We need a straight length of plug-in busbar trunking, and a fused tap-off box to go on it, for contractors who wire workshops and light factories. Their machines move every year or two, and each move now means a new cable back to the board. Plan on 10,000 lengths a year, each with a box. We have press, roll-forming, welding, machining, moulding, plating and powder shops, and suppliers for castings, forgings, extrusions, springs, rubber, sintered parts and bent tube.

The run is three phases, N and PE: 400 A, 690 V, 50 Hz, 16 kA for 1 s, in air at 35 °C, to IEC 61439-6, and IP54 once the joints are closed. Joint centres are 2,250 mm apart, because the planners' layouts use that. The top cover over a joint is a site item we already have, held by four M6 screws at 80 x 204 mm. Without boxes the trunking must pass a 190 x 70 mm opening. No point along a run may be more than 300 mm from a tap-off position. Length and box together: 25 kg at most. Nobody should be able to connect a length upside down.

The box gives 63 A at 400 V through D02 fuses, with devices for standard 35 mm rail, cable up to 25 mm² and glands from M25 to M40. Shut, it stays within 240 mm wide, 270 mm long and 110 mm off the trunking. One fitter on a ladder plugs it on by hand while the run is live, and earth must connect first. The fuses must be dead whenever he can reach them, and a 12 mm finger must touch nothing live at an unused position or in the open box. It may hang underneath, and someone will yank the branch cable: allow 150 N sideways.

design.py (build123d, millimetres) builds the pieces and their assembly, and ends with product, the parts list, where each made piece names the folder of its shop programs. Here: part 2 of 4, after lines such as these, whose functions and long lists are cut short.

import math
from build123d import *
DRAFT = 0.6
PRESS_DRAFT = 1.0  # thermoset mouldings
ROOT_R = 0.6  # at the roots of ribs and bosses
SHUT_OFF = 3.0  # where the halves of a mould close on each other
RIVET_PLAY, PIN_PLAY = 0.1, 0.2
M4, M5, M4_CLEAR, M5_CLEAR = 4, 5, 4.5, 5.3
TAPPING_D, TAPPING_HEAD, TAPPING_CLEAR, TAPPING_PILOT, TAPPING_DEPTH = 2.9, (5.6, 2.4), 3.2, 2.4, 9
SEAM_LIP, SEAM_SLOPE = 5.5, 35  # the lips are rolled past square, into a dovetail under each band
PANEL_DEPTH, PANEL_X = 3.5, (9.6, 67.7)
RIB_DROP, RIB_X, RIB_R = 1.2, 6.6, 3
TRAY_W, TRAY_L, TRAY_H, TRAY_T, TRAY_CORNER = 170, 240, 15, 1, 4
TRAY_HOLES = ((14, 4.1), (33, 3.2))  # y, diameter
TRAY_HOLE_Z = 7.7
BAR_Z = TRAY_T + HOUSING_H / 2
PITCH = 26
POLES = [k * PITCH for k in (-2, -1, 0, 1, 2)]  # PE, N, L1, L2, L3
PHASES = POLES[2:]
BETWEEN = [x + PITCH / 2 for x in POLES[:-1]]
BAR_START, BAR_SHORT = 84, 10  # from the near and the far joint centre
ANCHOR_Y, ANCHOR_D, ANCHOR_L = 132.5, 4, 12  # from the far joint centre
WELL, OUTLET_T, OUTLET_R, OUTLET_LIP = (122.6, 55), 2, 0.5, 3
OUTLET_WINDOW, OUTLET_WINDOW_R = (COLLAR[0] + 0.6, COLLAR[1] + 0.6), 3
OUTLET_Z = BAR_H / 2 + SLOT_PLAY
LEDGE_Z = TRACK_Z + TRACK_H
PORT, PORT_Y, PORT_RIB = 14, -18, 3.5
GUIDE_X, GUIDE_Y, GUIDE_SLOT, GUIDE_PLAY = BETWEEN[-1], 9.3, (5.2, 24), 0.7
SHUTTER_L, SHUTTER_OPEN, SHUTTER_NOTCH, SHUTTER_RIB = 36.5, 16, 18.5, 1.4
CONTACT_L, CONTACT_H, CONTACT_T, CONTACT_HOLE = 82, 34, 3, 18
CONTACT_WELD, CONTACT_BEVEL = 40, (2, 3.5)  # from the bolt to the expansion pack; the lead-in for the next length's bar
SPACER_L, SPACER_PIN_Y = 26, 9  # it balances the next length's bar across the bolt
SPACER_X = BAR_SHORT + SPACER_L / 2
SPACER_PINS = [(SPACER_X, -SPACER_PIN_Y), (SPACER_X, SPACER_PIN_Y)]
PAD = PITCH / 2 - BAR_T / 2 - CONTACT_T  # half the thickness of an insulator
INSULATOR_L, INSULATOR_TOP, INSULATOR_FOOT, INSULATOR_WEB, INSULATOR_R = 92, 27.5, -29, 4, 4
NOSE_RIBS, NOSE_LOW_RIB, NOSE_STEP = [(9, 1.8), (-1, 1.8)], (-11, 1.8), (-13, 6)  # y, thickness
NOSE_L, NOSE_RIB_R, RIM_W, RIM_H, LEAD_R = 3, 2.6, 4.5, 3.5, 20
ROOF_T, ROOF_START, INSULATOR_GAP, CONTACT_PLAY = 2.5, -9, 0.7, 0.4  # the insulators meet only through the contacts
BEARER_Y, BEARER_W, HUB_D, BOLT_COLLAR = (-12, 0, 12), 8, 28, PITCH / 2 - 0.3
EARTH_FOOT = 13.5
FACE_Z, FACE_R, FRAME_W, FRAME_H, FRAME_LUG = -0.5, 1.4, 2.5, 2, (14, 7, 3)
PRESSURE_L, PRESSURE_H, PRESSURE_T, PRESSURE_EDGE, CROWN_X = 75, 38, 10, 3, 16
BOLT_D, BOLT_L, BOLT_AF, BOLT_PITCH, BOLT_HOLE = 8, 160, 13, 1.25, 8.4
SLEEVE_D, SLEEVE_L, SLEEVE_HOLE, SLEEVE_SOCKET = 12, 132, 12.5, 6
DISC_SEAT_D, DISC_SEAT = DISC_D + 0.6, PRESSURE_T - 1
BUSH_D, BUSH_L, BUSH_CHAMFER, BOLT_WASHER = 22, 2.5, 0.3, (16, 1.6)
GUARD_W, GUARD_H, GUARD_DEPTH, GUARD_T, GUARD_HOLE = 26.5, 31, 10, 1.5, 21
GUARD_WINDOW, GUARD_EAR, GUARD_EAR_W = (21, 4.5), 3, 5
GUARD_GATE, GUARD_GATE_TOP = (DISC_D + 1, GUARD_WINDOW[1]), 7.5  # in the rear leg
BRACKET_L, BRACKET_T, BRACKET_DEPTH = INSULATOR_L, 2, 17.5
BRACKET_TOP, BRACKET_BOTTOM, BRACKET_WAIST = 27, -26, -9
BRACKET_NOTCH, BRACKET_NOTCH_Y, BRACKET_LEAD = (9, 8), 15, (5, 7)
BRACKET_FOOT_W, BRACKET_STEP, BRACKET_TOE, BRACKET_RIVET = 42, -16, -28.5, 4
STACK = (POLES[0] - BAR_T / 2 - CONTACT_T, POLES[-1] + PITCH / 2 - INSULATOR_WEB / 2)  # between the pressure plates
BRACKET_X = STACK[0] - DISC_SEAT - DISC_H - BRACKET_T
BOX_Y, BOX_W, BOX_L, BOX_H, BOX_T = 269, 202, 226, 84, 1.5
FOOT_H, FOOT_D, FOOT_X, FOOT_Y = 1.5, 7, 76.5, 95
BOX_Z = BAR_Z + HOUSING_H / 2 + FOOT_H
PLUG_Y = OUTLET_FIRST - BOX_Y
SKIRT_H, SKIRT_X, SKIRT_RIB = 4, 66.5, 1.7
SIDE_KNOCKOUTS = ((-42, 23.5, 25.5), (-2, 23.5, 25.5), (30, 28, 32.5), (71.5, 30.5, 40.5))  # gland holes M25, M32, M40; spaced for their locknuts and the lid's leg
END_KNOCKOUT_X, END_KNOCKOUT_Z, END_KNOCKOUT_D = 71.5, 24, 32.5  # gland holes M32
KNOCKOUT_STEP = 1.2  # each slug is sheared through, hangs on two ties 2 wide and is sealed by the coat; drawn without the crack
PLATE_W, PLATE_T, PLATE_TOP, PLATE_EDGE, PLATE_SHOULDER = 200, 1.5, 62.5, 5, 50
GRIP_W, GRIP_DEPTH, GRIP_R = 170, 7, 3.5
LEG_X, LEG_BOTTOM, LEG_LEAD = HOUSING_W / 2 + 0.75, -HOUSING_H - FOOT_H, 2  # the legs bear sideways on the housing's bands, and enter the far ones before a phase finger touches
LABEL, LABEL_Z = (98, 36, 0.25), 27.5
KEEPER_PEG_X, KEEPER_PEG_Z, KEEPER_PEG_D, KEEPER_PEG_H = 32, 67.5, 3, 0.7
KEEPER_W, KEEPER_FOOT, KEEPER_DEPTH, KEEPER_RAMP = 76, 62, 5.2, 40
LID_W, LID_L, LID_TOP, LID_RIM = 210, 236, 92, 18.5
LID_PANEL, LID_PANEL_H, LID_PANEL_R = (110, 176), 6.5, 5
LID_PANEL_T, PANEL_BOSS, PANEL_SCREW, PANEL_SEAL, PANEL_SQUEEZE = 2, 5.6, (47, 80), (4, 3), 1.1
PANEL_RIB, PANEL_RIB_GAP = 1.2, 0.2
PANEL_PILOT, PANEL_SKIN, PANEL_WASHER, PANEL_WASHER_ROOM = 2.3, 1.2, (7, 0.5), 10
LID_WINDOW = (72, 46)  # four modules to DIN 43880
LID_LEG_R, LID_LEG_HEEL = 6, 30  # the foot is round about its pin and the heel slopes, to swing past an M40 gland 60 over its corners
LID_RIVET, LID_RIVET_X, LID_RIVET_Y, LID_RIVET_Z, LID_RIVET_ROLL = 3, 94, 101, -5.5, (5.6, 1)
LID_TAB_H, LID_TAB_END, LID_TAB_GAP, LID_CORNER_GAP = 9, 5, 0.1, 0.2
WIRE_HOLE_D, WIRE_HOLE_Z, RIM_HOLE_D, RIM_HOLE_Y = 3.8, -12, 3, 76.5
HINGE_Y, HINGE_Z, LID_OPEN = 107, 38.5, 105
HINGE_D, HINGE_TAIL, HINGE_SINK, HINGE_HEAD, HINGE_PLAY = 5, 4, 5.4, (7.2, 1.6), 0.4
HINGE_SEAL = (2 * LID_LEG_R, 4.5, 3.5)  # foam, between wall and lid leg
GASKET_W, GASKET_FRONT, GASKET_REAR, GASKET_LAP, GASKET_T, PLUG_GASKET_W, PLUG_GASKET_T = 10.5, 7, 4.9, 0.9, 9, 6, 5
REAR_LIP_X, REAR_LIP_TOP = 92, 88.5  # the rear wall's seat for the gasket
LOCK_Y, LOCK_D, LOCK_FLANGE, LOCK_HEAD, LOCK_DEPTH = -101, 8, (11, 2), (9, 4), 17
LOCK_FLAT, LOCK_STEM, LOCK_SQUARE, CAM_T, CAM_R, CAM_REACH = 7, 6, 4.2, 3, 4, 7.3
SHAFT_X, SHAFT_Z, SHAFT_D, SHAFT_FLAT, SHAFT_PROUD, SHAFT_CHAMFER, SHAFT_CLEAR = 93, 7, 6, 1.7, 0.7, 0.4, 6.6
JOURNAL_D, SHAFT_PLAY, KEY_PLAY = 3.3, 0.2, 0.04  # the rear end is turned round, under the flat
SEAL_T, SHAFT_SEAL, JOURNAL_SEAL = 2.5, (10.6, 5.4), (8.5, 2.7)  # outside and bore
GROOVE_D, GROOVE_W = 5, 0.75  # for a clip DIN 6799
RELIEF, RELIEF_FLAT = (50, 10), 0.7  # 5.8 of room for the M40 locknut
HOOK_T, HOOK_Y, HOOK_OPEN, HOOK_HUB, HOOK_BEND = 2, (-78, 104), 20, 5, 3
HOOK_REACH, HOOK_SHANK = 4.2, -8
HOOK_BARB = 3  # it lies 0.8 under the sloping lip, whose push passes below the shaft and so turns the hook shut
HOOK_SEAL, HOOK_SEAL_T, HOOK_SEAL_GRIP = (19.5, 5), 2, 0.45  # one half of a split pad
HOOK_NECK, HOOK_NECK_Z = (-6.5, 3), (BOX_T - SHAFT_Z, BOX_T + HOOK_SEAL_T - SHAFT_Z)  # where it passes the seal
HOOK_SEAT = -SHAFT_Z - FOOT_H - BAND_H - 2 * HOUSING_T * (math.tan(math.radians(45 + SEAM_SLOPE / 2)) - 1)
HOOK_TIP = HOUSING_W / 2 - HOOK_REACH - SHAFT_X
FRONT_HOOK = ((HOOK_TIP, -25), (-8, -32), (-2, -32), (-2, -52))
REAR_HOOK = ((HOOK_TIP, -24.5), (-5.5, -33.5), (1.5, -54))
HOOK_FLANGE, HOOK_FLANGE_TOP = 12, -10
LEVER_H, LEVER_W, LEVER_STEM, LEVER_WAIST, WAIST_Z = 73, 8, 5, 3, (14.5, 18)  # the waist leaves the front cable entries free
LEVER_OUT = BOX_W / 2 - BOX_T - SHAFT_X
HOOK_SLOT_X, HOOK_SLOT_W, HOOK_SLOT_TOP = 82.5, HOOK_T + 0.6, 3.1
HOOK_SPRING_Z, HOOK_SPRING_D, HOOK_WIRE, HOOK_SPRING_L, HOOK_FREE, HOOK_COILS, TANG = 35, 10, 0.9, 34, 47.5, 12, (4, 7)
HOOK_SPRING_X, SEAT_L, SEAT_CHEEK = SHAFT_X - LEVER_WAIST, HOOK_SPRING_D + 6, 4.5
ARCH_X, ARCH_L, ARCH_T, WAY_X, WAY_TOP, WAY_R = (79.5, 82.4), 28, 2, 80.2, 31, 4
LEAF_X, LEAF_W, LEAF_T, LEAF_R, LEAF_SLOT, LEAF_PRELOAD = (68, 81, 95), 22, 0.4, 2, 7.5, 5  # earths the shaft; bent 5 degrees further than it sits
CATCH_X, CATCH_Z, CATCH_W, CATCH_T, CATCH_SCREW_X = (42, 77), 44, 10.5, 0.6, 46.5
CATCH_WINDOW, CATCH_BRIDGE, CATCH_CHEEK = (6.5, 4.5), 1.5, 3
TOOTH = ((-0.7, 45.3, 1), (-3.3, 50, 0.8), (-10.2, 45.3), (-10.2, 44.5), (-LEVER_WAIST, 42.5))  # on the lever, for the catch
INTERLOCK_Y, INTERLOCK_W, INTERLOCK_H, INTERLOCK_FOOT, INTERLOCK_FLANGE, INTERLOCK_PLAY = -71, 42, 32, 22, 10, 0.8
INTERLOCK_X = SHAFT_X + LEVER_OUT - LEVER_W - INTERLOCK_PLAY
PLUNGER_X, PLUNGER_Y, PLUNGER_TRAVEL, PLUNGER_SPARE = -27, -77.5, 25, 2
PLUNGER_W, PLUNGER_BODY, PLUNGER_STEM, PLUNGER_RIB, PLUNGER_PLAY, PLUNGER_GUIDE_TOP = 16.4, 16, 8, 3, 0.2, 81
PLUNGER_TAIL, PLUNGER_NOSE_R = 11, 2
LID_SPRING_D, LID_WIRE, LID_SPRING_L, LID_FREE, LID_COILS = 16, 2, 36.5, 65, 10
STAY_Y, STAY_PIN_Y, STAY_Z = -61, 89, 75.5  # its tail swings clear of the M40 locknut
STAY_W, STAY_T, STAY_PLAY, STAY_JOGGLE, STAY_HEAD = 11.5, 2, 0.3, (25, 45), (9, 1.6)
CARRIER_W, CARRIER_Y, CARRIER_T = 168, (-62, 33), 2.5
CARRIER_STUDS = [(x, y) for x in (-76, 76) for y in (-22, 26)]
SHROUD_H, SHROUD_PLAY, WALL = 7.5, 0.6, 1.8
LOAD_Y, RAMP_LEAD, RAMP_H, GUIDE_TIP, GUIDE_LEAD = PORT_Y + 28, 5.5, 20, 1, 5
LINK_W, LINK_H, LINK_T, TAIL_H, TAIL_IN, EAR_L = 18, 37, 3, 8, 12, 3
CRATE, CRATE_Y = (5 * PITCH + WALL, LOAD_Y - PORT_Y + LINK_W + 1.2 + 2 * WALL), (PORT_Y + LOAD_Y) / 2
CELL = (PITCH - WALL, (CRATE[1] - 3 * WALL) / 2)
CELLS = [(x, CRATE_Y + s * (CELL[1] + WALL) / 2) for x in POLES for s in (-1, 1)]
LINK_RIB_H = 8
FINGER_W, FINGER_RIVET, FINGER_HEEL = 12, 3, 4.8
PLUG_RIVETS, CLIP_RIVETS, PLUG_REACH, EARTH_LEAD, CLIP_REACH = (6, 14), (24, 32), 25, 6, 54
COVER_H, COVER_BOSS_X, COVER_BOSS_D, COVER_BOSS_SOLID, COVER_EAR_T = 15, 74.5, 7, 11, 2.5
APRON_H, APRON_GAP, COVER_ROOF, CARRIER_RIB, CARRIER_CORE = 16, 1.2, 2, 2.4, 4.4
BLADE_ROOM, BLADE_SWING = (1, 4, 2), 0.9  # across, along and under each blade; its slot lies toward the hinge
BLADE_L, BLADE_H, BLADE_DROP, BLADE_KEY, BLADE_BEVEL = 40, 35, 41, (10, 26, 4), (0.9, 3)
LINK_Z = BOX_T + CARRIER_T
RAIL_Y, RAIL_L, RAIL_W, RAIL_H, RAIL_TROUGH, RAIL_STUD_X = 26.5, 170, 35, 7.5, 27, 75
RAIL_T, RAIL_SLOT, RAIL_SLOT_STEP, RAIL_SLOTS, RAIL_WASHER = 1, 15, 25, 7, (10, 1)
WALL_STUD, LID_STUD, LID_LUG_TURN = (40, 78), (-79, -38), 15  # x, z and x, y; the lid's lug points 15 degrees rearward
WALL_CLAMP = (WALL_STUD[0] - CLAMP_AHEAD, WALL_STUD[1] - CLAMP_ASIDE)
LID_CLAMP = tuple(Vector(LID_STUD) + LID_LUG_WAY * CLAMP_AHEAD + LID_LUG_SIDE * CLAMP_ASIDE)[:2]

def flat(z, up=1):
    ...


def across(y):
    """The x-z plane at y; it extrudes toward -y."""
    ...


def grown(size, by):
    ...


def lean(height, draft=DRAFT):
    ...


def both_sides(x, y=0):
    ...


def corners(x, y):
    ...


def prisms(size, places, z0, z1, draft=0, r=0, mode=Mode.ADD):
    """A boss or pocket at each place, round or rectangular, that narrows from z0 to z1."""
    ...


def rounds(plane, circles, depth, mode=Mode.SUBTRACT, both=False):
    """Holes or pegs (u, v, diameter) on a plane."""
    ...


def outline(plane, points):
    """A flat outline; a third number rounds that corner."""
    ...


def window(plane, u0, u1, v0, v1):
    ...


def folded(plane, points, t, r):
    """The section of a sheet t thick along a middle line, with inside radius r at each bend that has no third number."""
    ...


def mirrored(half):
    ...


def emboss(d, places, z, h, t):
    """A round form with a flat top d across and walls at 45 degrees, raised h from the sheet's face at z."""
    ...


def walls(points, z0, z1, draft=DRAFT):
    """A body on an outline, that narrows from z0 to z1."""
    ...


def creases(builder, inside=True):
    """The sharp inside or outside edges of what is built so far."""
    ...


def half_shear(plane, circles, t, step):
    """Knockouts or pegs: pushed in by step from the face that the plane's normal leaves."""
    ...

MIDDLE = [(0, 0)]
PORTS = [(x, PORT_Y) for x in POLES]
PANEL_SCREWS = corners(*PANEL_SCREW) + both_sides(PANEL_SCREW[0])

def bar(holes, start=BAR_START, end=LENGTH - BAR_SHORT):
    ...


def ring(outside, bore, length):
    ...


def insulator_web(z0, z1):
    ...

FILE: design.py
def insulator_side(s, foot, root=0, r=NOSE_RIB_R):
    """One face of an insulator, from the mould's parting at root: a frame, bearers and a collar for a contact plate, ribbed noses, and the feet that the bars stand on."""
    half, face = INSULATOR_L / 2, s * PAD
    inner, outer, heel = half - NOSE_L - FRAME_W, half - NOSE_L, CONTACT_L - CONTACT_WELD + CONTACT_PLAY
    top, sole, seat = INSULATOR_TOP - CONTACT_PLAY, -OUTLET_Z - RIM_W, -(CONTACT_H + CONTACT_PLAY) / 2
    with BuildPart() as side:
        for y, t in NOSE_RIBS + [NOSE_STEP if s > 0 else NOSE_LOW_RIB]:
            prisms((half - heel, t), both_sides((half + heel) / 2, y), root, face, PRESS_DRAFT)
        tips = side.edges().filter_by(Axis.Y).group_by(Axis.Z)[-1 if s > 0 else 0].group_by(Axis.X)
        fillet(tips[0] + tips[-1], r)
        walls(mirrored([(outer, top), (outer, sole), (inner, sole), (inner, top - RIM_W, 1)]), root, face, PRESS_DRAFT)
        # The frame curves back at the top and leads the bars in.
        lead = [(0, face), (CONTACT_H / 2 + CONTACT_T, face, LEAD_R), (INSULATOR_TOP, s * RIM_H), (INSULATOR_TOP, 2 * face), (0, 2 * face)]
        extrude(outline(Plane.YZ, lead), half, both=True, mode=Mode.SUBTRACT)
        prisms((outer + inner, BEARER_W), [(0, y) for y in BEARER_Y], root, face, PRESS_DRAFT)
        prisms(HUB_D, MIDDLE, root, face, PRESS_DRAFT)
        prisms(CONTACT_HOLE - CONTACT_PLAY, MIDDLE, face, s * BOLT_COLLAR, PRESS_DRAFT)
        prisms((2 * outer + 1, CONTACT_T), [(0, seat - CONTACT_T / 2)], root, face + (CONTACT_T if s > 0 else 0), PRESS_DRAFT)
        prisms((half - heel, -OUTLET_Z - INSULATOR_FOOT), both_sides((half + heel) / 2, (INSULATOR_FOOT - OUTLET_Z) / 2), root, s * foot, PRESS_DRAFT)
    return side.part


def insulator(far_foot):
    reach, roof = PITCH - PAD - INSULATOR_GAP, (ROOF_START, INSULATOR_L / 2 - INSULATOR_R - ROOF_T)
    sides = [insulator_side(1, reach), insulator_side(-1, far_foot)]
    with BuildPart() as plate:
        for s in (-1, 1):
            insulator_web(0, s * INSULATOR_WEB / 2)
        add(sides)
        # A roof closes the slot behind the end of the next length's bar.
        prisms((roof[1] - roof[0], ROOF_T), [(sum(roof) / 2, INSULATOR_TOP - ROOF_T / 2)], 0, PITCH - RIM_H - ROOF_T / 2 - INSULATOR_GAP, PRESS_DRAFT)
        prisms(SLEEVE_HOLE + 2 * lean(PITCH, PRESS_DRAFT), MIDDLE, -PITCH / 2, PITCH / 2, PRESS_DRAFT, mode=Mode.SUBTRACT)
    return plate.part


def make_insulator():
    return insulator(PAD)


def make_earth_insulator():
    return insulator(EARTH_FOOT)


def make_end_insulator():
    pocket, rim = grown((PRESSURE_L, PRESSURE_H), CONTACT_PLAY), FACE_Z + FRAME_H
    side = insulator_side(-1, PAD, FACE_Z - INSULATOR_WEB, FACE_R)
    with BuildPart() as plate:
        insulator_web(FACE_Z - INSULATOR_WEB, FACE_Z)
        fillet(plate.edges().group_by(Axis.Z)[-1].sort_by(Axis.Y)[1:], FACE_R)
        # A frame with one lug holds the pressure plate square.
        prisms(grown(pocket, FRAME_W), MIDDLE, FACE_Z, rim, PRESS_DRAFT, r=2)
        fillet(creases(plate), FACE_R)
        prisms((FRAME_W - 0.5, FRAME_LUG[1]), [((pocket[0] + FRAME_W) / 2, FRAME_LUG[0])], rim, rim + FRAME_LUG[2], PRESS_DRAFT)
        fillet(plate.edges().filter_by(Axis.X).group_by(Axis.Z)[-1], FACE_R)
        add(side)
        prisms(pocket, MIDDLE, rim, -INSULATOR_WEB / 2, PRESS_DRAFT, mode=Mode.SUBTRACT)
        prisms(SLEEVE_HOLE + 2 * lean(PITCH / 2, PRESS_DRAFT), MIDDLE, -PITCH / 2, 0, PRESS_DRAFT, mode=Mode.SUBTRACT)
    return plate.part


def make_pressure_plate():
    # Its crown and tapered flanks carry the bolt's load out to the bar and the spacer block.
    half = [(CROWN_X, PRESSURE_T), (PRESSURE_L / 2, PRESSURE_EDGE), (PRESSURE_L / 2, 0)]
    with BuildPart() as plate:
        extrude(outline(Plane.XZ, mirrored(half)), PRESSURE_H / 2, both=True)
        Hole(BOLT_HOLE / 2)
        prisms(SLEEVE_HOLE, MIDDLE, 0, SLEEVE_SOCKET, mode=Mode.SUBTRACT)
        prisms(DISC_SEAT_D, MIDDLE, DISC_SEAT, PRESSURE_T, mode=Mode.SUBTRACT)
        with Locations(*both_sides(SPACER_X)):
            Hole(ANCHOR_D / 2)
    return plate.part


SPACER_HOLES = [(y, z, ANCHOR_D) for y, z in SPACER_PINS]


def make_spacer_block():
    # Cut from the bars' own section, so that the contact plates close parallel.
    return bar(SPACER_HOLES, BAR_SHORT, BAR_SHORT + SPACER_L)


def make_bolt_sleeve():
    return ring(SLEEVE_D, BOLT_HOLE, SLEEVE_L)


def make_thrust_bush():
    with BuildPart() as bush:
        add(ring(BUSH_D, BOLT_HOLE, BUSH_L))
        chamfer(bush.edges().filter_by(GeomType.CIRCLE).group_by(SortBy.RADIUS)[-1], BUSH_CHAMFER)
    return bush.part


def make_bolt_guard():
    x, top = (GUARD_W - GUARD_T) / 2, GUARD_H / 2
    with BuildPart() as guard:
        extrude(folded(across(top + GUARD_EAR), mirrored([(x, GUARD_DEPTH - GUARD_T / 2), (x, 0)]), GUARD_T, 0.8), GUARD_H + GUARD_EAR)
        prisms((GUARD_W, 2 * GUARD_EAR), [(GUARD_EAR_W, top + GUARD_EAR)], 0, GUARD_DEPTH, r=1, mode=Mode.SUBTRACT)
        # The disc spring slides in through the rear leg, after welding and plating.
        prisms((GUARD_T, PRESSURE_H), [(x, 0)], 0, GUARD_GATE_TOP)
        for s, (width, height) in ((-1, GUARD_WINDOW), (1, GUARD_GATE)):
            prisms((2 * GUARD_T, width), [(s * x, 0)], 0, height, mode=Mode.SUBTRACT)
        prisms(GUARD_HOLE, MIDDLE, 0, GUARD_DEPTH, mode=Mode.SUBTRACT)
    return guard.part


def make_earth_bracket():
    # It carries the nut, so the bolt clamps it into the stack and earths the tray.
    t, x = BRACKET_T, (BRACKET_L - BRACKET_T) / 2
    toe = TRAY_T - TRAY_W / 2 - BRACKET_X + t / 2
    lead = [(BRACKET_TOP, BRACKET_DEPTH - BRACKET_LEAD[0]), (BRACKET_TOP, BRACKET_DEPTH), (BRACKET_TOP - BRACKET_LEAD[1], BRACKET_DEPTH)]
    with BuildPart() as bracket:
        extrude(folded(across(BRACKET_TOP), mirrored([(x, t / 2), (x, BRACKET_DEPTH)]), t, t), BRACKET_TOP - BRACKET_BOTTOM)
        extrude(outline(Plane.YZ, lead), BRACKET_L, both=True, mode=Mode.SUBTRACT)
        prisms((BRACKET_L, BRACKET_NOTCH[1]), [(0, -BRACKET_NOTCH_Y), (0, BRACKET_NOTCH_Y)], BRACKET_DEPTH - BRACKET_NOTCH[0], BRACKET_DEPTH, mode=Mode.SUBTRACT)
        # The inner cheek stops short of the expansion pack
        prisms((2 * t, 2 * BRACKET_TOP), [(x, 0)], STACK[0] - BRACKET_X - 1, BRACKET_DEPTH, mode=Mode.SUBTRACT)
        # The foot is riveted to the tray
        prisms((BRACKET_FOOT_W + 2 * t, 2 * (BRACKET_WAIST - BRACKET_BOTTOM)), [(0, BRACKET_BOTTOM)], 0, t, mode=Mode.SUBTRACT)
        extrude(folded(Plane.YZ, [(BRACKET_WAIST, t / 2), (BRACKET_STEP, t / 2), (BRACKET_STEP, toe), (BRACKET_TOE, toe)], t, t), BRACKET_FOOT_W / 2, both=True)
        prisms(TRAY_HOLES[0][1], both_sides(TRAY_HOLES[0][0], TRAY_HOLE_Z - BAR_Z), toe - t, toe + t, mode=Mode.SUBTRACT)
        prisms(BOLT_HOLE, MIDDLE, 0, t, mode=Mode.SUBTRACT)
    return bracket.part


# ======== Tap-off box

def pin_seats(x, y, z, out=1):
    """A hole on each side for the tail of a pin, countersunk from outside or (out = -1) from inside."""
    with Locations(*[Plane((s * x, y, z), z_dir=(s * out, 0, 0)) for s in (-1, 1)]):
        CounterSinkHole(HINGE_TAIL / 2, HINGE_SINK / 2, BOX_T, 90)


def make_box_body():
    t, x = BOX_T, (BOX_W - BOX_T) / 2
    with BuildPart() as body:
        extrude(folded(Plane.XZ, mirrored([(x, t / 2), (x, BOX_H)]), t, t), BOX_L / 2 - BOX_T, both=True)
        for s in (-1, 1):
            side = Plane(origin=(s * BOX_W / 2, 0, 0), x_dir=(0, s, 0), z_dir=(s, 0, 0))
            half_shear(side, [(s * y, z, d) for y, z, d in SIDE_KNOCKOUTS], t, KNOCKOUT_STEP)
        rounds(Plane.YZ, [(HINGE_Y, HINGE_Z, HINGE_D + PIN_PLAY)], BOX_W, both=True)
        pin_seats(BOX_W / 2, STAY_PIN_Y, STAY_Z)
        emboss(FOOT_D, corners(FOOT_X, FOOT_Y), 0, -FOOT_H, t)
        prisms(WELL, [(0, PLUG_Y)], 0, t, r=OUTLET_WINDOW_R, mode=Mode.SUBTRACT)
        # The hooks' slots run right through the bends
        prisms((BOX_W - 2 * HOOK_SLOT_X, HOOK_SLOT_W), [p for y in HOOK_Y for p in both_sides(BOX_W / 2, y)], 0, HOOK_SLOT_TOP, mode=Mode.SUBTRACT)
        prisms(M4, [(u, v + PLUG_Y) for u, v in CARRIER_STUDS], 0, t, mode=Mode.SUBTRACT)
        prisms(M5, both_sides(RAIL_STUD_X, RAIL_Y), 0, t, mode=Mode.SUBTRACT)
    return body.part


END_KNOCKOUTS = [(x, z, END_KNOCKOUT_D) for x, z in both_sides(END_KNOCKOUT_X, END_KNOCKOUT_Z)]


def shaft_holes(d):
    return [(x, z, d) for x, z in both_sides(SHAFT_X, SHAFT_Z)]


def wall_blank(corner, top=()):
    """The outside lies at y = 0; the lower edge follows the housing."""
    skirt = [(RIB_X, -SKIRT_RIB), (PANEL_X[0] + 0.5, -SKIRT_H), (SKIRT_X, -SKIRT_H), (SKIRT_X + SKIRT_H, 0)]
    extrude(outline(Plane.XZ, mirrored([*skirt, *corner, (BOX_W / 2, BOX_H), *top])), -BOX_T)


def make_end_wall():
    with BuildPart() as wall:
        wall_blank([(BOX_W / 2, 0, 2 * BOX_T)])
        half_shear(Plane.XZ, END_KNOCKOUTS, BOX_T, KNOCKOUT_STEP)
        half_shear(Plane.XZ, [(x, z, KEEPER_PEG_D) for x, z in both_sides(KEEPER_PEG_X, KEEPER_PEG_Z)], BOX_T, KEEPER_PEG_H)
        rounds(Plane.XZ, shaft_holes(SHAFT_D + SHAFT_PLAY), -BOX_T)
    return wall.part


def make_rear_wall():
    # Its two legs take the pull of the branch cable off the plug, and hold the box level if its rear comes down first.
    # The lid swings down behind it, so it has no cable entry.
    edge, lip = PLATE_W / 2, [(REAR_LIP_X, BOX_H), (REAR_LIP_X, REAR_LIP_TOP, 1)]
    with BuildPart() as wall:
        wall_blank([(LEG_X, 0, 1), (LEG_X, LEG_BOTTOM, 2 * LEG_LEAD), (edge, LEG_BOTTOM, 1), (edge, 0), (BOX_W / 2, BOX_T)], lip)
        rounds(Plane.XZ, shaft_holes(JOURNAL_D + SHAFT_PLAY), -BOX_T)
        # The earth strap's studs are clinched flush, below the gasket's seat
        rounds(Plane.XZ, [(-x, z, d) for (x, z), d in ((WALL_STUD, M5), (WALL_CLAMP, M4))], -BOX_T)
    return wall.part


def make_guide_plate():
    t, edge, neck = PLATE_T, PLATE_W / 2, PLATE_TOP - 2.5 * PLATE_T
    half = [(LEG_X, PLATE_EDGE, 1.5), (LEG_X, LEG_BOTTOM, LEG_LEAD), (edge, LEG_BOTTOM, 1), (edge, PLATE_SHOULDER), (GRIP_W / 2 + 2, neck)]
    with BuildPart() as plate:
        extrude(outline(Plane.XZ, mirrored(half)), t)
        extrude(folded(Plane.YZ, [(-t / 2, neck), (-t / 2, PLATE_TOP - t / 2), (-GRIP_DEPTH, PLATE_TOP - t / 2)], t, t), GRIP_W / 2, both=True)
        fillet(plate.edges().filter_by(Axis.Z).group_by(Axis.Y)[0], GRIP_R)
        rounds(Plane.XZ, END_KNOCKOUTS + shaft_holes(SHAFT_CLEAR), t)
    return plate.part


def make_rating_plate():
    with BuildPart() as plate:
        prisms(LABEL[:2], MIDDLE, 0, LABEL[2], r=1)
    return plate.part


def make_keeper():
    # The cam runs down its sloping lip to dead centre and draws the lid onto the gasket.
    t, ramp = PLATE_T, math.radians(KEEPER_RAMP)
    tip = LOCK_Y - CAM_REACH + BOX_L / 2 - BOX_T
    lip = [(y, LID_TOP - LOCK_DEPTH + (y - tip) * math.tan(ramp) + t / 2 / math.cos(ramp)) for y in (t / 2, KEEPER_DEPTH)]
    with BuildPart() as keeper:
        extrude(folded(Plane.YZ, [(t / 2, KEEPER_FOOT), *lip], t, t), KEEPER_W / 2, both=True)
        rounds(Plane.XZ, [(x, z, KEEPER_PEG_D + PIN_PLAY) for x, z in both_sides(KEEPER_PEG_X, KEEPER_PEG_Z)], -t)
    return keeper.part


def make_lid():
    t, x, y = BOX_T, LID_W / 2, LID_L / 2
    pivot, inset = HINGE_Z - LID_TOP, 1.5 * t + LID_TAB_GAP
    tab_top, tab_end, short = -2 * t, -2 * t - LID_TAB_H, t + LID_CORNER_GAP
    relief = tab_end - t  # a slit under each corner tab
    shin, toe = HINGE_Y - LID_LEG_R, pivot - lean(LID_LEG_R, 45 + LID_LEG_HEEL / 2)
    side = [(3 * t - y, -2 * t), (3 * t - y, relief), (-y, relief), (-y, -LID_RIM), (shin, -LID_RIM, 4),
            (shin, toe, LID_LEG_R), (y - short, toe + lean(y - short - shin, LID_LEG_HEEL), 5), (y - short, -2 * t, 1)]
    back = mirrored([(x - 3 * t, -2 * t), (x - 3 * t, relief), (x, relief), (x, -LID_RIM)])
    with BuildPart() as lid:
        extrude(folded(Plane.XZ, mirrored([(x - t / 2, -t / 2), (x - t / 2, -LID_RIM)]), t, t), y - 3 * t, both=True)
        extrude(folded(Plane.YZ, mirrored([(y - t / 2, -t / 2), (y - t / 2, -LID_RIM)]), t, t), x - 3 * t, both=True)
        extrude(outline(across(t - y), mirrored([(x - short, -2 * t, 1), (x - short, -LID_RIM, 1)])), t)
        extrude(outline(across(y), back), t)
        for s in (-1, 1):
            extrude(outline(Plane.YZ.offset(s * (x - t / 2)), side), t / 2, both=True)
            # Corner tabs, riveted behind the rim
            front_tab = [(s * (x - t / 2), 4 * t - y), (s * (x - t / 2), inset - y), (s * (LID_RIVET_X - LID_TAB_END), inset - y)]
            rear_tab = [(s * (x - 4 * t), y - t / 2), (s * (x - inset), y - t / 2), (s * (x - inset), LID_RIVET_Y - LID_TAB_END)]
            for tab in (front_tab, rear_tab):
                extrude(folded(flat(tab_end), tab, t, t - LID_TAB_GAP), tab_top - tab_end)
        prisms(LID_WINDOW, [(0, RAIL_Y)], 0, -t, r=1, mode=Mode.SUBTRACT)
        prisms(PANEL_BOSS + 0.3, PANEL_SCREWS, 0, -t, mode=Mode.SUBTRACT)
        rounds(across(3 * t - y), [(u, z, LID_RIVET + RIVET_PLAY) for u, z in both_sides(LID_RIVET_X, LID_RIVET_Z)] + [(0, WIRE_HOLE_Z, WIRE_HOLE_D)], 3 * t)
        rounds(Plane.YZ, [(LID_RIVET_Y, LID_RIVET_Z, LID_RIVET + RIVET_PLAY), (RIM_HOLE_Y, WIRE_HOLE_Z, RIM_HOLE_D)], x, both=True)
        pin_seats(x, HINGE_Y, pivot)
        prisms(M5, [LID_STUD], 0, -t, mode=Mode.SUBTRACT)
        prisms(M4, [*[(u, PLUG_Y + CRATE_Y) for u in BETWEEN[2:]], LID_CLAMP], 0, -t, mode=Mode.SUBTRACT)
        with BuildSketch():
            with Locations((0, LOCK_Y)):
                Circle((LOCK_D + PIN_PLAY) / 2)
                Rectangle(LOCK_FLAT + PIN_PLAY, 2 * LOCK_D, mode=Mode.INTERSECT)
        extrude(amount=-t, mode=Mode.SUBTRACT)
    return lid.part


def make_lid_panel():
    # It blanks the window that boxes with breakers use. Ribs from boss to boss keep its rim down on the seal.
    rim, roof, (x, y) = PANEL_SEAL[1] - PANEL_SQUEEZE, LID_PANEL_H - LID_PANEL_T, PANEL_SCREW
    with BuildPart() as panel:
        prisms(LID_PANEL, MIDDLE, rim, LID_PANEL_H, 3 * DRAFT, LID_PANEL_R)
        fillet(panel.edges().group_by(Axis.Z)[-1], 1.5)
        prisms(grown(LID_PANEL, -LID_PANEL_T), MIDDLE, rim, roof, 3 * DRAFT, LID_PANEL_R - LID_PANEL_T, Mode.SUBTRACT)
        prisms(PANEL_BOSS, PANEL_SCREWS, roof, 0.1 - BOX_T, DRAFT)
        prisms((PANEL_RIB, 2 * y), both_sides(x), roof, PANEL_RIB_GAP, DRAFT)
        prisms((2 * x, PANEL_RIB), [(0, -y), (0, 0), (0, y)], roof, PANEL_RIB_GAP, DRAFT)
        fillet(creases(panel), ROOT_R)
        prisms(PANEL_PILOT, PANEL_SCREWS, -BOX_T, LID_PANEL_H - PANEL_SKIN, mode=Mode.SUBTRACT)
    return panel.part


def make_panel_seal():
    with BuildPart() as seal:
        prisms(LID_PANEL, MIDDLE, 0, PANEL_SEAL[1], r=LID_PANEL_R)
        prisms(grown(LID_PANEL, -PANEL_SEAL[0]), MIDDLE, 0, PANEL_SEAL[1], r=2, mode=Mode.SUBTRACT)
    return seal.part


HINGE_SHANK, STAY_SHANK = (LID_W - BOX_W) / 2 + HINGE_PLAY, STAY_T + 2 * STAY_PLAY


def pin_profile(head, shank, riveted):
    """A shouldered pin, from under its head; its tail is riveted flush into a countersink."""
    rim, tail, sink, face = head[0] / 2, HINGE_TAIL / 2, HINGE_SINK / 2, shank + BOX_T
    end = [(tail, shank), (tail, face - sink + tail), (sink, face)] if riveted else [(tail - 0.05, shank), (tail - 0.05, face + 0.35)]
    return [(0, -head[1]), (rim - 0.4, -head[1]), (rim, 0.4 - head[1]), (rim, 0), (HINGE_D / 2 + 0.25, 0),
            (HINGE_D / 2, 0.25), (HINGE_D / 2, shank), *end, (0, end[-1][1])]


def make_hinge_pin(riveted=True):
    with BuildPart() as pin:
        revolve(outline(Plane.XZ, pin_profile(HINGE_HEAD, HINGE_SHANK, riveted)), Axis.Z)
    return pin.part


def make_stay_pin(riveted=True):
    with BuildPart() as pin:
        revolve(outline(Plane.XZ, pin_profile(STAY_HEAD, STAY_SHANK, riveted)), Axis.Z)
    return pin.part


def make_stay():
    # From its eye along +y. The pin is nearest with the lid half open; the slot's far end stops the lid past its balance.
    eye, pin = [Vector(y - HINGE_Y, STAY_Z - HINGE_Z) for y in (STAY_Y, STAY_PIN_Y)]
    near, far = eye.length - pin.length, (eye.rotate(Axis.Z, -LID_OPEN) - pin).length
    step = BOX_W / 2 - BOX_T - INTERLOCK_X - STAY_SHANK
    line = [(0, -STAY_W), (0, STAY_JOGGLE[0]), (step, STAY_JOGGLE[1]), (step, far + STAY_W)]
    with BuildPart() as stay:
        extrude(folded(Plane.XY, line, STAY_T, 2 * STAY_T), STAY_W, both=True)
        with BuildSketch(Plane.YZ):
            SlotCenterPoint((far / 2, 0), (far, 0), STAY_W)
            SlotCenterPoint(((near + far) / 2 - 1, 0), (far - PIN_PLAY / 2, 0), HINGE_D + PIN_PLAY, mode=Mode.SUBTRACT)
            Circle((HINGE_D + PIN_PLAY) / 2, mode=Mode.SUBTRACT)
        extrude(amount=2 * step, both=True, mode=Mode.INTERSECT)
    return stay.part

def make_lid_gasket():
    # Above the hinge the lid moves level, so its rear rim presses the rear strip square onto the outside of the wall.
    x, front, back = BOX_W / 2 + GASKET_LAP, -BOX_L / 2 - GASKET_LAP, LID_L / 2 - BOX_T
    with BuildPart() as gasket:
        extrude(outline(Plane.XY, mirrored([(x, front, 2), (x, back, 2)])), GASKET_T)
        extrude(outline(Plane.XY, mirrored([(x - GASKET_W, front + GASKET_FRONT, 2), (x - GASKET_W, back - GASKET_REAR, 2)])), GASKET_T, mode=Mode.SUBTRACT)
    return gasket.part


def make_plug_gasket():
    with BuildPart() as gasket:
        prisms(grown(WELL, PLUG_GASKET_W), MIDDLE, 0, PLUG_GASKET_T, r=3)
        prisms(WELL, MIDDLE, 0, PLUG_GASKET_T, r=1, mode=Mode.SUBTRACT)
    return gasket.part


def make_interlock_bar():
    # An angle that stiffens the lid. Its ends carry the stays, and stand inside the hook levers while the lid is shut.
    # Their feet land on a lever that is not home, at any angle, and stop the lid with the blades clear of their fingers.
    t, x, y, foot = BOX_T, INTERLOCK_X, INTERLOCK_W / 2, BOX_T / 2 - INTERLOCK_H
    with BuildPart() as angle:
        extrude(folded(across(y), mirrored([(x - t / 2, -t / 2), (x - t / 2, foot), (x - INTERLOCK_FOOT, foot)]), t, t), INTERLOCK_W - 3 * t)
        fillet(angle.edges().filter_by(Axis.Z).group_by(Axis.Z)[0], 2)
        extrude(folded(Plane.YZ, [(0, -t / 2), (t / 2 - y, -t / 2), (t / 2 - y, -INTERLOCK_FLANGE)], t, t), x - 3 * t, both=True)
        pin_seats(x - t, STAY_Y - INTERLOCK_Y, STAY_Z - LID_TOP + t, -1)
        # Room for the washers of the panel's screws
        prisms(PANEL_WASHER_ROOM, both_sides(PANEL_SCREW[0], -PANEL_SCREW[1] - INTERLOCK_Y), 0, -t, mode=Mode.SUBTRACT)
    return angle.part


def make_lid_plunger():
    # z = 0 is the seat of its spring. Crossed ribs form its body, its stem and the tail that guides the spring.
    top = LID_TOP - 3 * BOX_T - LID_SPRING_L
    with BuildPart() as plunger:
        for width, end in ((PLUNGER_STEM, top), (PLUNGER_W, PLUNGER_BODY), (PLUNGER_TAIL, PLUNGER_SPARE - LID_SPRING_L)):
            for size in ((width, PLUNGER_RIB), (PLUNGER_RIB, width)):
                prisms(size, MIDDLE, 0, end, DRAFT)
        prisms((PLUNGER_W, PLUNGER_W), MIDDLE, 0, PLUNGER_RIB, DRAFT, 1)
        # A rounded nose slides on the interlock bar.
        nose = [(0, top), (PLUNGER_STEM / 2, top, PLUNGER_NOSE_R), (PLUNGER_STEM / 2, top - PLUNGER_STEM), (PLUNGER_W, top + 1), (0, top + 1)]
        revolve(outline(Plane.XZ, nose), Axis.Z, mode=Mode.SUBTRACT)
    return plunger.part


def make_lid_spring():
    # A coil, drawn as the tube that it fills
    return ring(LID_SPRING_D, LID_SPRING_D - 2 * LID_WIRE, LID_SPRING_L)


def make_lock_cam():
    with BuildPart() as cam:
        extrude(outline(Plane.XY, mirrored([(CAM_R, -CAM_REACH, CAM_R - 0.5), (CAM_R, CAM_R, CAM_R / 2)])), CAM_T)
        prisms((LOCK_SQUARE + 0.1, LOCK_SQUARE + 0.1), MIDDLE, 0, CAM_T, mode=Mode.SUBTRACT)
    return cam.part


def keyed_hole():
    # The flat faces the side wall, and leaves room there for the brass locknuts of the cable glands.
    with BuildSketch(Plane.XZ) as hole:
        Circle(SHAFT_D / 2 + KEY_PLAY)
        with Locations((SHAFT_FLAT + KEY_PLAY + SHAFT_D / 2, 0)):
            Rectangle(SHAFT_D, SHAFT_D, mode=Mode.SUBTRACT)
    extrude(hole.sketch, HOOK_T, both=True, mode=Mode.SUBTRACT)


HOOK_THROAT = [(-HOOK_HUB, HOOK_HUB / 2), *[(HOOK_NECK[0], z) for z in HOOK_NECK_Z[::-1]], (HOOK_SHANK, -SHAFT_Z), (HOOK_SHANK, HOOK_SEAT, 1),
               (HOOK_TIP + HOOK_BARB, HOOK_SEAT, 1), (HOOK_TIP, HOOK_SEAT + lean(HOOK_BARB, SEAM_SLOPE))]
HOOK_NAPE = [(HOOK_NECK[1], HOOK_FLANGE_TOP + HOOK_T), (HOOK_NECK[1], HOOK_NECK_Z[1]), (HOOK_HUB, HOOK_NECK_Z[1] + HOOK_HUB - HOOK_NECK[1])]


def make_front_hook():
    # Its flange, pulled outward with 25 N at the tip, frees both hooks of its side and clicks them into the catch; the shut lid blocks its lever.
    hub, bottom, low, high = HOOK_HUB, FRONT_HOOK[-1][1], HOOK_SPRING_Z - TANG[1] / 2, HOOK_SPRING_Z + TANG[1] / 2
    root, head, stem, waist = hub - HOOK_T - HOOK_BEND, LEVER_H - 2 * LEVER_W, LEVER_OUT - LEVER_STEM, -LEVER_WAIST
    blank = [*HOOK_THROAT, *FRONT_HOOK, (root, bottom), (root, HOOK_FLANGE_TOP + HOOK_T), *HOOK_NAPE, (hub, low), (LEVER_OUT, high),
             (LEVER_OUT, LEVER_H, 2), (LEVER_OUT - LEVER_W, LEVER_H, 3), (LEVER_OUT - LEVER_W, head), (stem, head - LEVER_STEM), (stem, TOOTH[0][1], 1), *TOOTH,
             (waist, high), (waist - TANG[0], high, 2), (waist - TANG[0], low, 2), (waist, low), (waist, WAIST_Z[1]), (-hub, WAIST_Z[0])]
    flange = [(root - 1, 0), (hub - HOOK_T / 2, 0), (hub - HOOK_T / 2, HOOK_FLANGE)]
    with BuildPart() as hook:
        extrude(outline(Plane.XZ, blank), HOOK_T / 2, both=True)
        extrude(folded(flat(bottom), flange, HOOK_T, HOOK_BEND), HOOK_FLANGE_TOP - bottom)
        keyed_hole()
    return hook.part


def make_rear_hook():
    hub = HOOK_HUB
    blank = [*HOOK_THROAT, *REAR_HOOK, (hub, REAR_HOOK[-1][1], 1), (hub, HOOK_FLANGE_TOP), *HOOK_NAPE, (hub, hub + 3, 4), (-hub, hub + 3, 4)]
    with BuildPart() as hook:
        extrude(outline(Plane.XZ, blank), HOOK_T / 2, both=True)
        keyed_hole()
    return hook.part


SHAFT_START = -BOX_L / 2 - PLATE_T - SHAFT_PROUD
CLIP_Y = -BOX_L / 2 + BOX_T + SEAL_T + SHAFT_PLAY
SHAFT_L, SHAFT_GROOVE, SHAFT_SHOULDER = [y - SHAFT_START for y in (BOX_L / 2 + SHAFT_PROUD, CLIP_Y, HOOK_Y[0] - HOOK_T / 2)]
SHAFT_RELIEF = SIDE_KNOCKOUTS[-1][0] - SHAFT_START
JOURNAL_L = SHAFT_PROUD + BOX_T + SEAL_T + 2 * SHAFT_PLAY


def make_hook_shaft():
    with BuildPart() as shaft:
        prisms(SHAFT_D, MIDDLE, 0, SHAFT_L - JOURNAL_L)
        prisms(JOURNAL_D, MIDDLE, 0, SHAFT_L)
        rims = shaft.edges().filter_by(GeomType.CIRCLE).sort_by(Axis.Z)
        chamfer([rims[0], rims[-1]], SHAFT_CHAMFER)
        revolve(window(Plane.XZ, GROOVE_D / 2, SHAFT_D, SHAFT_GROOVE, SHAFT_GROOVE + GROOVE_W), Axis.Z, mode=Mode.SUBTRACT)
        prisms((SHAFT_D, SHAFT_D), [(0, -SHAFT_FLAT - SHAFT_D / 2)], SHAFT_SHOULDER, SHAFT_L, mode=Mode.SUBTRACT)
        with BuildSketch(across(-RELIEF_FLAT)):
            with Locations((0, SHAFT_RELIEF)):
                SlotOverall(*RELIEF, rotation=90)
        extrude(amount=SHAFT_D, mode=Mode.SUBTRACT)
    return shaft.part


def make_hook_spring():
    # A coil, drawn as the tube that it fills
    return ring(HOOK_SPRING_D, HOOK_SPRING_D - 2 * HOOK_WIRE, HOOK_SPRING_L)


def make_hook_catch():
    # A leaf spring. The lever's tooth lifts it and drops into its window, which holds the hooks open until their flange is pressed in.
    root, tip = CATCH_X
    with BuildPart() as leaf:
        prisms((tip - root, CATCH_W), [((root + tip) / 2, 0)], 0, CATCH_T, r=1.5)
        prisms(CATCH_WINDOW, [(tip - CATCH_BRIDGE - CATCH_WINDOW[0] / 2, 0)], 0, CATCH_T, r=0.5, mode=Mode.SUBTRACT)
        prisms(TAPPING_CLEAR, [(CATCH_SCREW_X, 0)], 0, CATCH_T, mode=Mode.SUBTRACT)
    return leaf.part


def make_earth_leaf():
    # It lies in the rail's trough, under the rail's nut, and presses up on the hook shaft with 15 N.
    (root, knee, tip), low = LEAF_X, BOX_T + RAIL_T + LEAF_T / 2
    run, rise = SHAFT_X - knee, SHAFT_Z - low
    slope = math.atan2(rise, run) - math.asin((SHAFT_D + LEAF_T) / 2 / math.hypot(run, rise))
    line = [(root, low), (knee, low), (tip, low + (tip - knee) * math.tan(slope))]
    with BuildPart() as leaf:
        extrude(folded(Plane.XZ, line, LEAF_T, 2 * LEAF_T), LEAF_W / 2, both=True)
        ends = leaf.edges().filter_by(lambda edge: abs(edge.length - LEAF_T) < 0.01).group_by(Axis.X)
        fillet(ends[0] + ends[-1], LEAF_R)
        with BuildSketch():
            with Locations((RAIL_STUD_X, 0)):
                SlotOverall(LEAF_SLOT, M5_CLEAR)
        extrude(amount=SHAFT_Z, mode=Mode.SUBTRACT)
    return leaf.part


def make_hook_seal():
    # Two of these close on a hook's neck from front and rear, once the hook is through the floor.
    with BuildPart() as seal:
        prisms(HOOK_SEAL, [(LEVER_OUT - HOOK_SEAL[0] / 2, HOOK_SEAL[1] / 2)], 0, HOOK_SEAL_T)
        prisms(grown((HOOK_NECK[1] - HOOK_NECK[0], HOOK_T), -HOOK_SEAL_GRIP), [(sum(HOOK_NECK) / 2, 0)], 0, HOOK_SEAL_T, mode=Mode.SUBTRACT)
    return seal.part


def make_shaft_seal():
    return ring(*SHAFT_SEAL, SEAL_T)


def make_journal_seal():
    return ring(*JOURNAL_SEAL, SEAL_T)


def make_hinge_seal():
    return ring(*HINGE_SEAL)


# ======== Contacts

PLUNGER_AT, PLUNGER_ROOF = [(PLUNGER_X, PLUNGER_Y - PLUG_Y)], LID_SPRING_L + PLUNGER_BODY + PLUNGER_TRAVEL
PLUNGER_BORE = grown((PLUNGER_W, PLUNGER_W), PLUNGER_PLAY + lean(PLUNGER_ROOF - PLUNGER_BODY))


def cable_ways(mode):
    """The room under each arch and under each of the cover's bosses; the plate is open below them."""
    t, top, edge, seat, crate = CARRIER_T, WAY_TOP - BOX_T, CARRIER_W / 2 + WALL, HOOK_SPRING_X - HOOK_SPRING_L + ROOT_R, CRATE[0] / 2 - lean(LINK_H)
    arch = [(seat - lean(top, SHUT_OFF), 0), (edge + t, 0), (edge, t + ROOT_R), (WAY_X, t + ROOT_R), (WAY_X - lean(top), top, WAY_R), (seat, top)]
    boss = [(crate, 0), (edge + t, 0), (edge, top), (crate + lean(top), top)]
    for section, y, length in ((arch, HOOK_Y[0] - PLUG_Y, SEAT_L), (boss, CRATE_Y, COVER_BOSS_D + 1)):
        ends = mirrored([(length / 2 + lean(top, SHUT_OFF), 0), (length / 2, top)])
        wedge = Solid.extrude(outline(Plane.YZ.offset(-BOX_W).shift_origin((-BOX_W, y, 0)), ends).face(), (2 * BOX_W, 0, 0))
        for s in (-1, 1):
            tunnel = Solid.extrude(outline(across(y - length), [(s * x, *rest) for x, *rest in section]).face(), (0, 2 * length, 0))
            add(tunnel & wedge, mode=mode)


def make_contact_carrier():
    t, top, hook_y = CARRIER_T, CARRIER_T + LINK_H, HOOK_Y[0] - PLUG_Y
    shutter_z = BAR_Z + LEDGE_Z - BOX_Z - BOX_T
    ramp_top = t - PLUG_REACH - EARTH_LEAD - RAMP_LEAD
    tip, point = ramp_top - RAMP_H, GUIDE_Y - (SHUTTER_OPEN + GUIDE_PLAY) / 2
    blade = grown((GUIDE_SLOT[0] - 1.2, GUIDE_SLOT[1] - 2 * GUIDE_PLAY), lean(-shutter_z))
    seat_x, spring_z, swing = HOOK_SPRING_X - HOOK_SPRING_L, SHAFT_Z + HOOK_SPRING_Z - BOX_T, math.radians(HOOK_OPEN)
    arch_top, catch_z, catch_screws = WAY_TOP + ARCH_T - BOX_T, SHAFT_Z + CATCH_Z - BOX_T, both_sides(CATCH_SCREW_X, hook_y)
    stop_x = SHAFT_X - LEVER_WAIST / math.cos(swing) - lean(WAY_TOP + ARCH_T - SHAFT_Z, HOOK_OPEN)
    seat_top, seat_end = catch_z + CATCH_CHEEK, seat_x + SEAT_CHEEK
    links, bosses = PORTS + [(x, LOAD_Y) for x in PHASES], both_sides(COVER_BOSS_X, CRATE_Y)
    with BuildPart() as carrier:
        # The shroud lines the window in the floor and enters the outlet.
        prisms(grown(WELL, -SHROUD_PLAY), MIDDLE, 0, -SHROUD_H, DRAFT, OUTLET_WINDOW_R)
        prisms(grown(WELL, -SHROUD_PLAY - WALL), MIDDLE, -SHROUD_H, 0, DRAFT, OUTLET_WINDOW_R - WALL, Mode.SUBTRACT)
        prisms((CARRIER_W, CARRIER_Y[1] - CARRIER_Y[0]), [(0, sum(CARRIER_Y) / 2)], 0, t, r=4)
        # The points of the guide blades find the outlet from 3 either way; their ramps open the shutter before the earth fingers reach it.
        prisms(blade, both_sides(GUIDE_X, GUIDE_Y), 0, tip, DRAFT)
        for s, height in ((1, RAMP_H), (-1, GUIDE_LEAD)):
            edge = GUIDE_Y + s * blade[1] / 2
            extrude(outline(Plane.YZ, [(edge, tip + height), (point + s * GUIDE_TIP / 2, tip), (edge, tip)]), CARRIER_W, both=True, mode=Mode.SUBTRACT)
        # Two cells a pole, and a slotted block at both ends of each link
        prisms(grown(CRATE, lean(LINK_H)), [(0, CRATE_Y)], t, top, DRAFT, WALL + ROOT_R)
        prisms(CELL, CELLS, top, t, DRAFT, mode=Mode.SUBTRACT)
        for row in (PORT_Y, LOAD_Y):
            middle = CRATE_Y + math.copysign(CELL[1] + WALL, row - CRATE_Y) / 2
            prisms((LINK_T + 2 * WALL, CELL[1] + WALL / 2), [(x, middle) for x, y in links if y == row], t, t + LINK_RIB_H, DRAFT)
        prisms((PORT, FINGER_W + 1.6), links, t + LINK_RIB_H, t, DRAFT, mode=Mode.SUBTRACT)
        # Bosses for the cover's screws
        prisms(COVER_BOSS_D + 2 * lean(LINK_H), bosses, t, top, DRAFT)
        prisms((COVER_BOSS_X - CRATE[0] / 2, CARRIER_RIB), both_sides((COVER_BOSS_X + CRATE[0] / 2) / 2 - 1, CRATE_Y), t, top, DRAFT)
        # Seats of the hook springs, bosses for the catches, a strut between them, and the guide of the lid plunger
        prisms((seat_end - seat_x + 3, SEAT_L), both_sides((seat_end + seat_x - 3) / 2, hook_y), t, seat_top, DRAFT, 1)
        prisms(COVER_BOSS_D + 2 * lean(catch_z), catch_screws, t, catch_z, DRAFT)
        prisms((2 * seat_x - WALL, CARRIER_RIB), [(0, hook_y)], t, catch_z, DRAFT)
        prisms(grown(PLUNGER_BORE, WALL), PLUNGER_AT, t, PLUNGER_GUIDE_TOP - BOX_T, DRAFT, WALL + 1)
        # A wall and a roof make an arch of each seat.
        prisms((ARCH_X[1] - ARCH_X[0], ARCH_L), both_sides(sum(ARCH_X) / 2, hook_y), t, arch_top, DRAFT, 1.2)
        fillet(creases(carrier), ROOT_R)
        prisms((WAY_X - seat_x, SEAT_L), both_sides((WAY_X + seat_x) / 2, hook_y), t, arch_top, DRAFT)
        prisms(PLUNGER_BORE, PLUNGER_AT, 0, PLUNGER_ROOF, DRAFT, 1.4, Mode.SUBTRACT)
        prisms((PLUNGER_STEM, PLUNGER_STEM), PLUNGER_AT, PLUNGER_ROOF, PLUNGER_GUIDE_TOP, r=ROOT_R, mode=Mode.SUBTRACT)
        prisms((HOOK_SPRING_D, HOOK_SPRING_D + 1), both_sides(seat_x + HOOK_SPRING_D / 2 - lean(seat_top - spring_z), hook_y), seat_top, arch_top, DRAFT, ROOT_R, Mode.SUBTRACT)
        prisms((HOOK_SPRING_D, HOOK_SPRING_D + 1), both_sides(seat_x, hook_y), seat_top, catch_z, DRAFT, mode=Mode.SUBTRACT)
        cable_ways(Mode.SUBTRACT)
        # A rib on each arch carries the spring, and a notch in its shoulder stops the lever.
        prisms((SEAT_CHEEK, CARRIER_RIB), both_sides((seat_end + seat_x) / 2 - 0.5, hook_y), arch_top, spring_z - HOOK_SPRING_D / 2 - 0.5, DRAFT)
        for s in (-1, 1):
            face = [(stop_x, arch_top), (stop_x + lean(2 * WAY_R, HOOK_OPEN), arch_top - 2 * WAY_R), (SHAFT_X, arch_top)]
            extrude(outline(across(hook_y), [(s * x, z) for x, z in face]), CARRIER_RIB, both=True, mode=Mode.SUBTRACT)
        prisms((LINK_T + 0.4, LINK_W + 0.4), links, t + LINK_RIB_H + ROOT_R, t, DRAFT, OUTLET_R, Mode.SUBTRACT)
        prisms((WALL + 0.2, LOAD_Y - PORT_Y - LINK_W - WALL - 1), [(x, y + math.copysign(LINK_W / 2, CRATE_Y - y)) for x, y in links],
               t + LINK_RIB_H + ROOT_R, t, DRAFT, mode=Mode.SUBTRACT)
        notches = [(x, CRATE_Y + s * (CRATE[1] - WALL) / 2) for x in POLES for s in (-1, 1)] + [(x, CRATE_Y) for x in POLES[:2]]
        prisms((LINK_T + 0.4, 2 * WALL), notches, top, top - TAIL_H - 0.2, DRAFT, mode=Mode.SUBTRACT)
        prisms((PORT, FINGER_W + 1), PORTS, -ROOT_R, t + ROOT_R, r=ROOT_R, mode=Mode.SUBTRACT)
        prisms(M4_CLEAR, CARRIER_STUDS, 0, t, mode=Mode.SUBTRACT)
        for places, height in ((bosses, top), (catch_screws, catch_z)):
            prisms(TAPPING_PILOT, places, height, height - TAPPING_DEPTH, mode=Mode.SUBTRACT)
        prisms(CARRIER_CORE, catch_screws, 0, catch_z - COVER_BOSS_SOLID, DRAFT, mode=Mode.SUBTRACT)
    return carrier.part


def blade_slots(mode):
    floor = LID_TOP - BLADE_DROP - LINK_Z - LINK_H - BLADE_ROOM[2]
    size = grown((LINK_T + BLADE_ROOM[0], BLADE_L + BLADE_ROOM[1]), lean(COVER_H - floor, SHUT_OFF))
    prisms(size, [(x, CRATE_Y + BLADE_SWING) for x in PHASES], COVER_H, floor, SHUT_OFF, 2 * ROOT_R, mode)
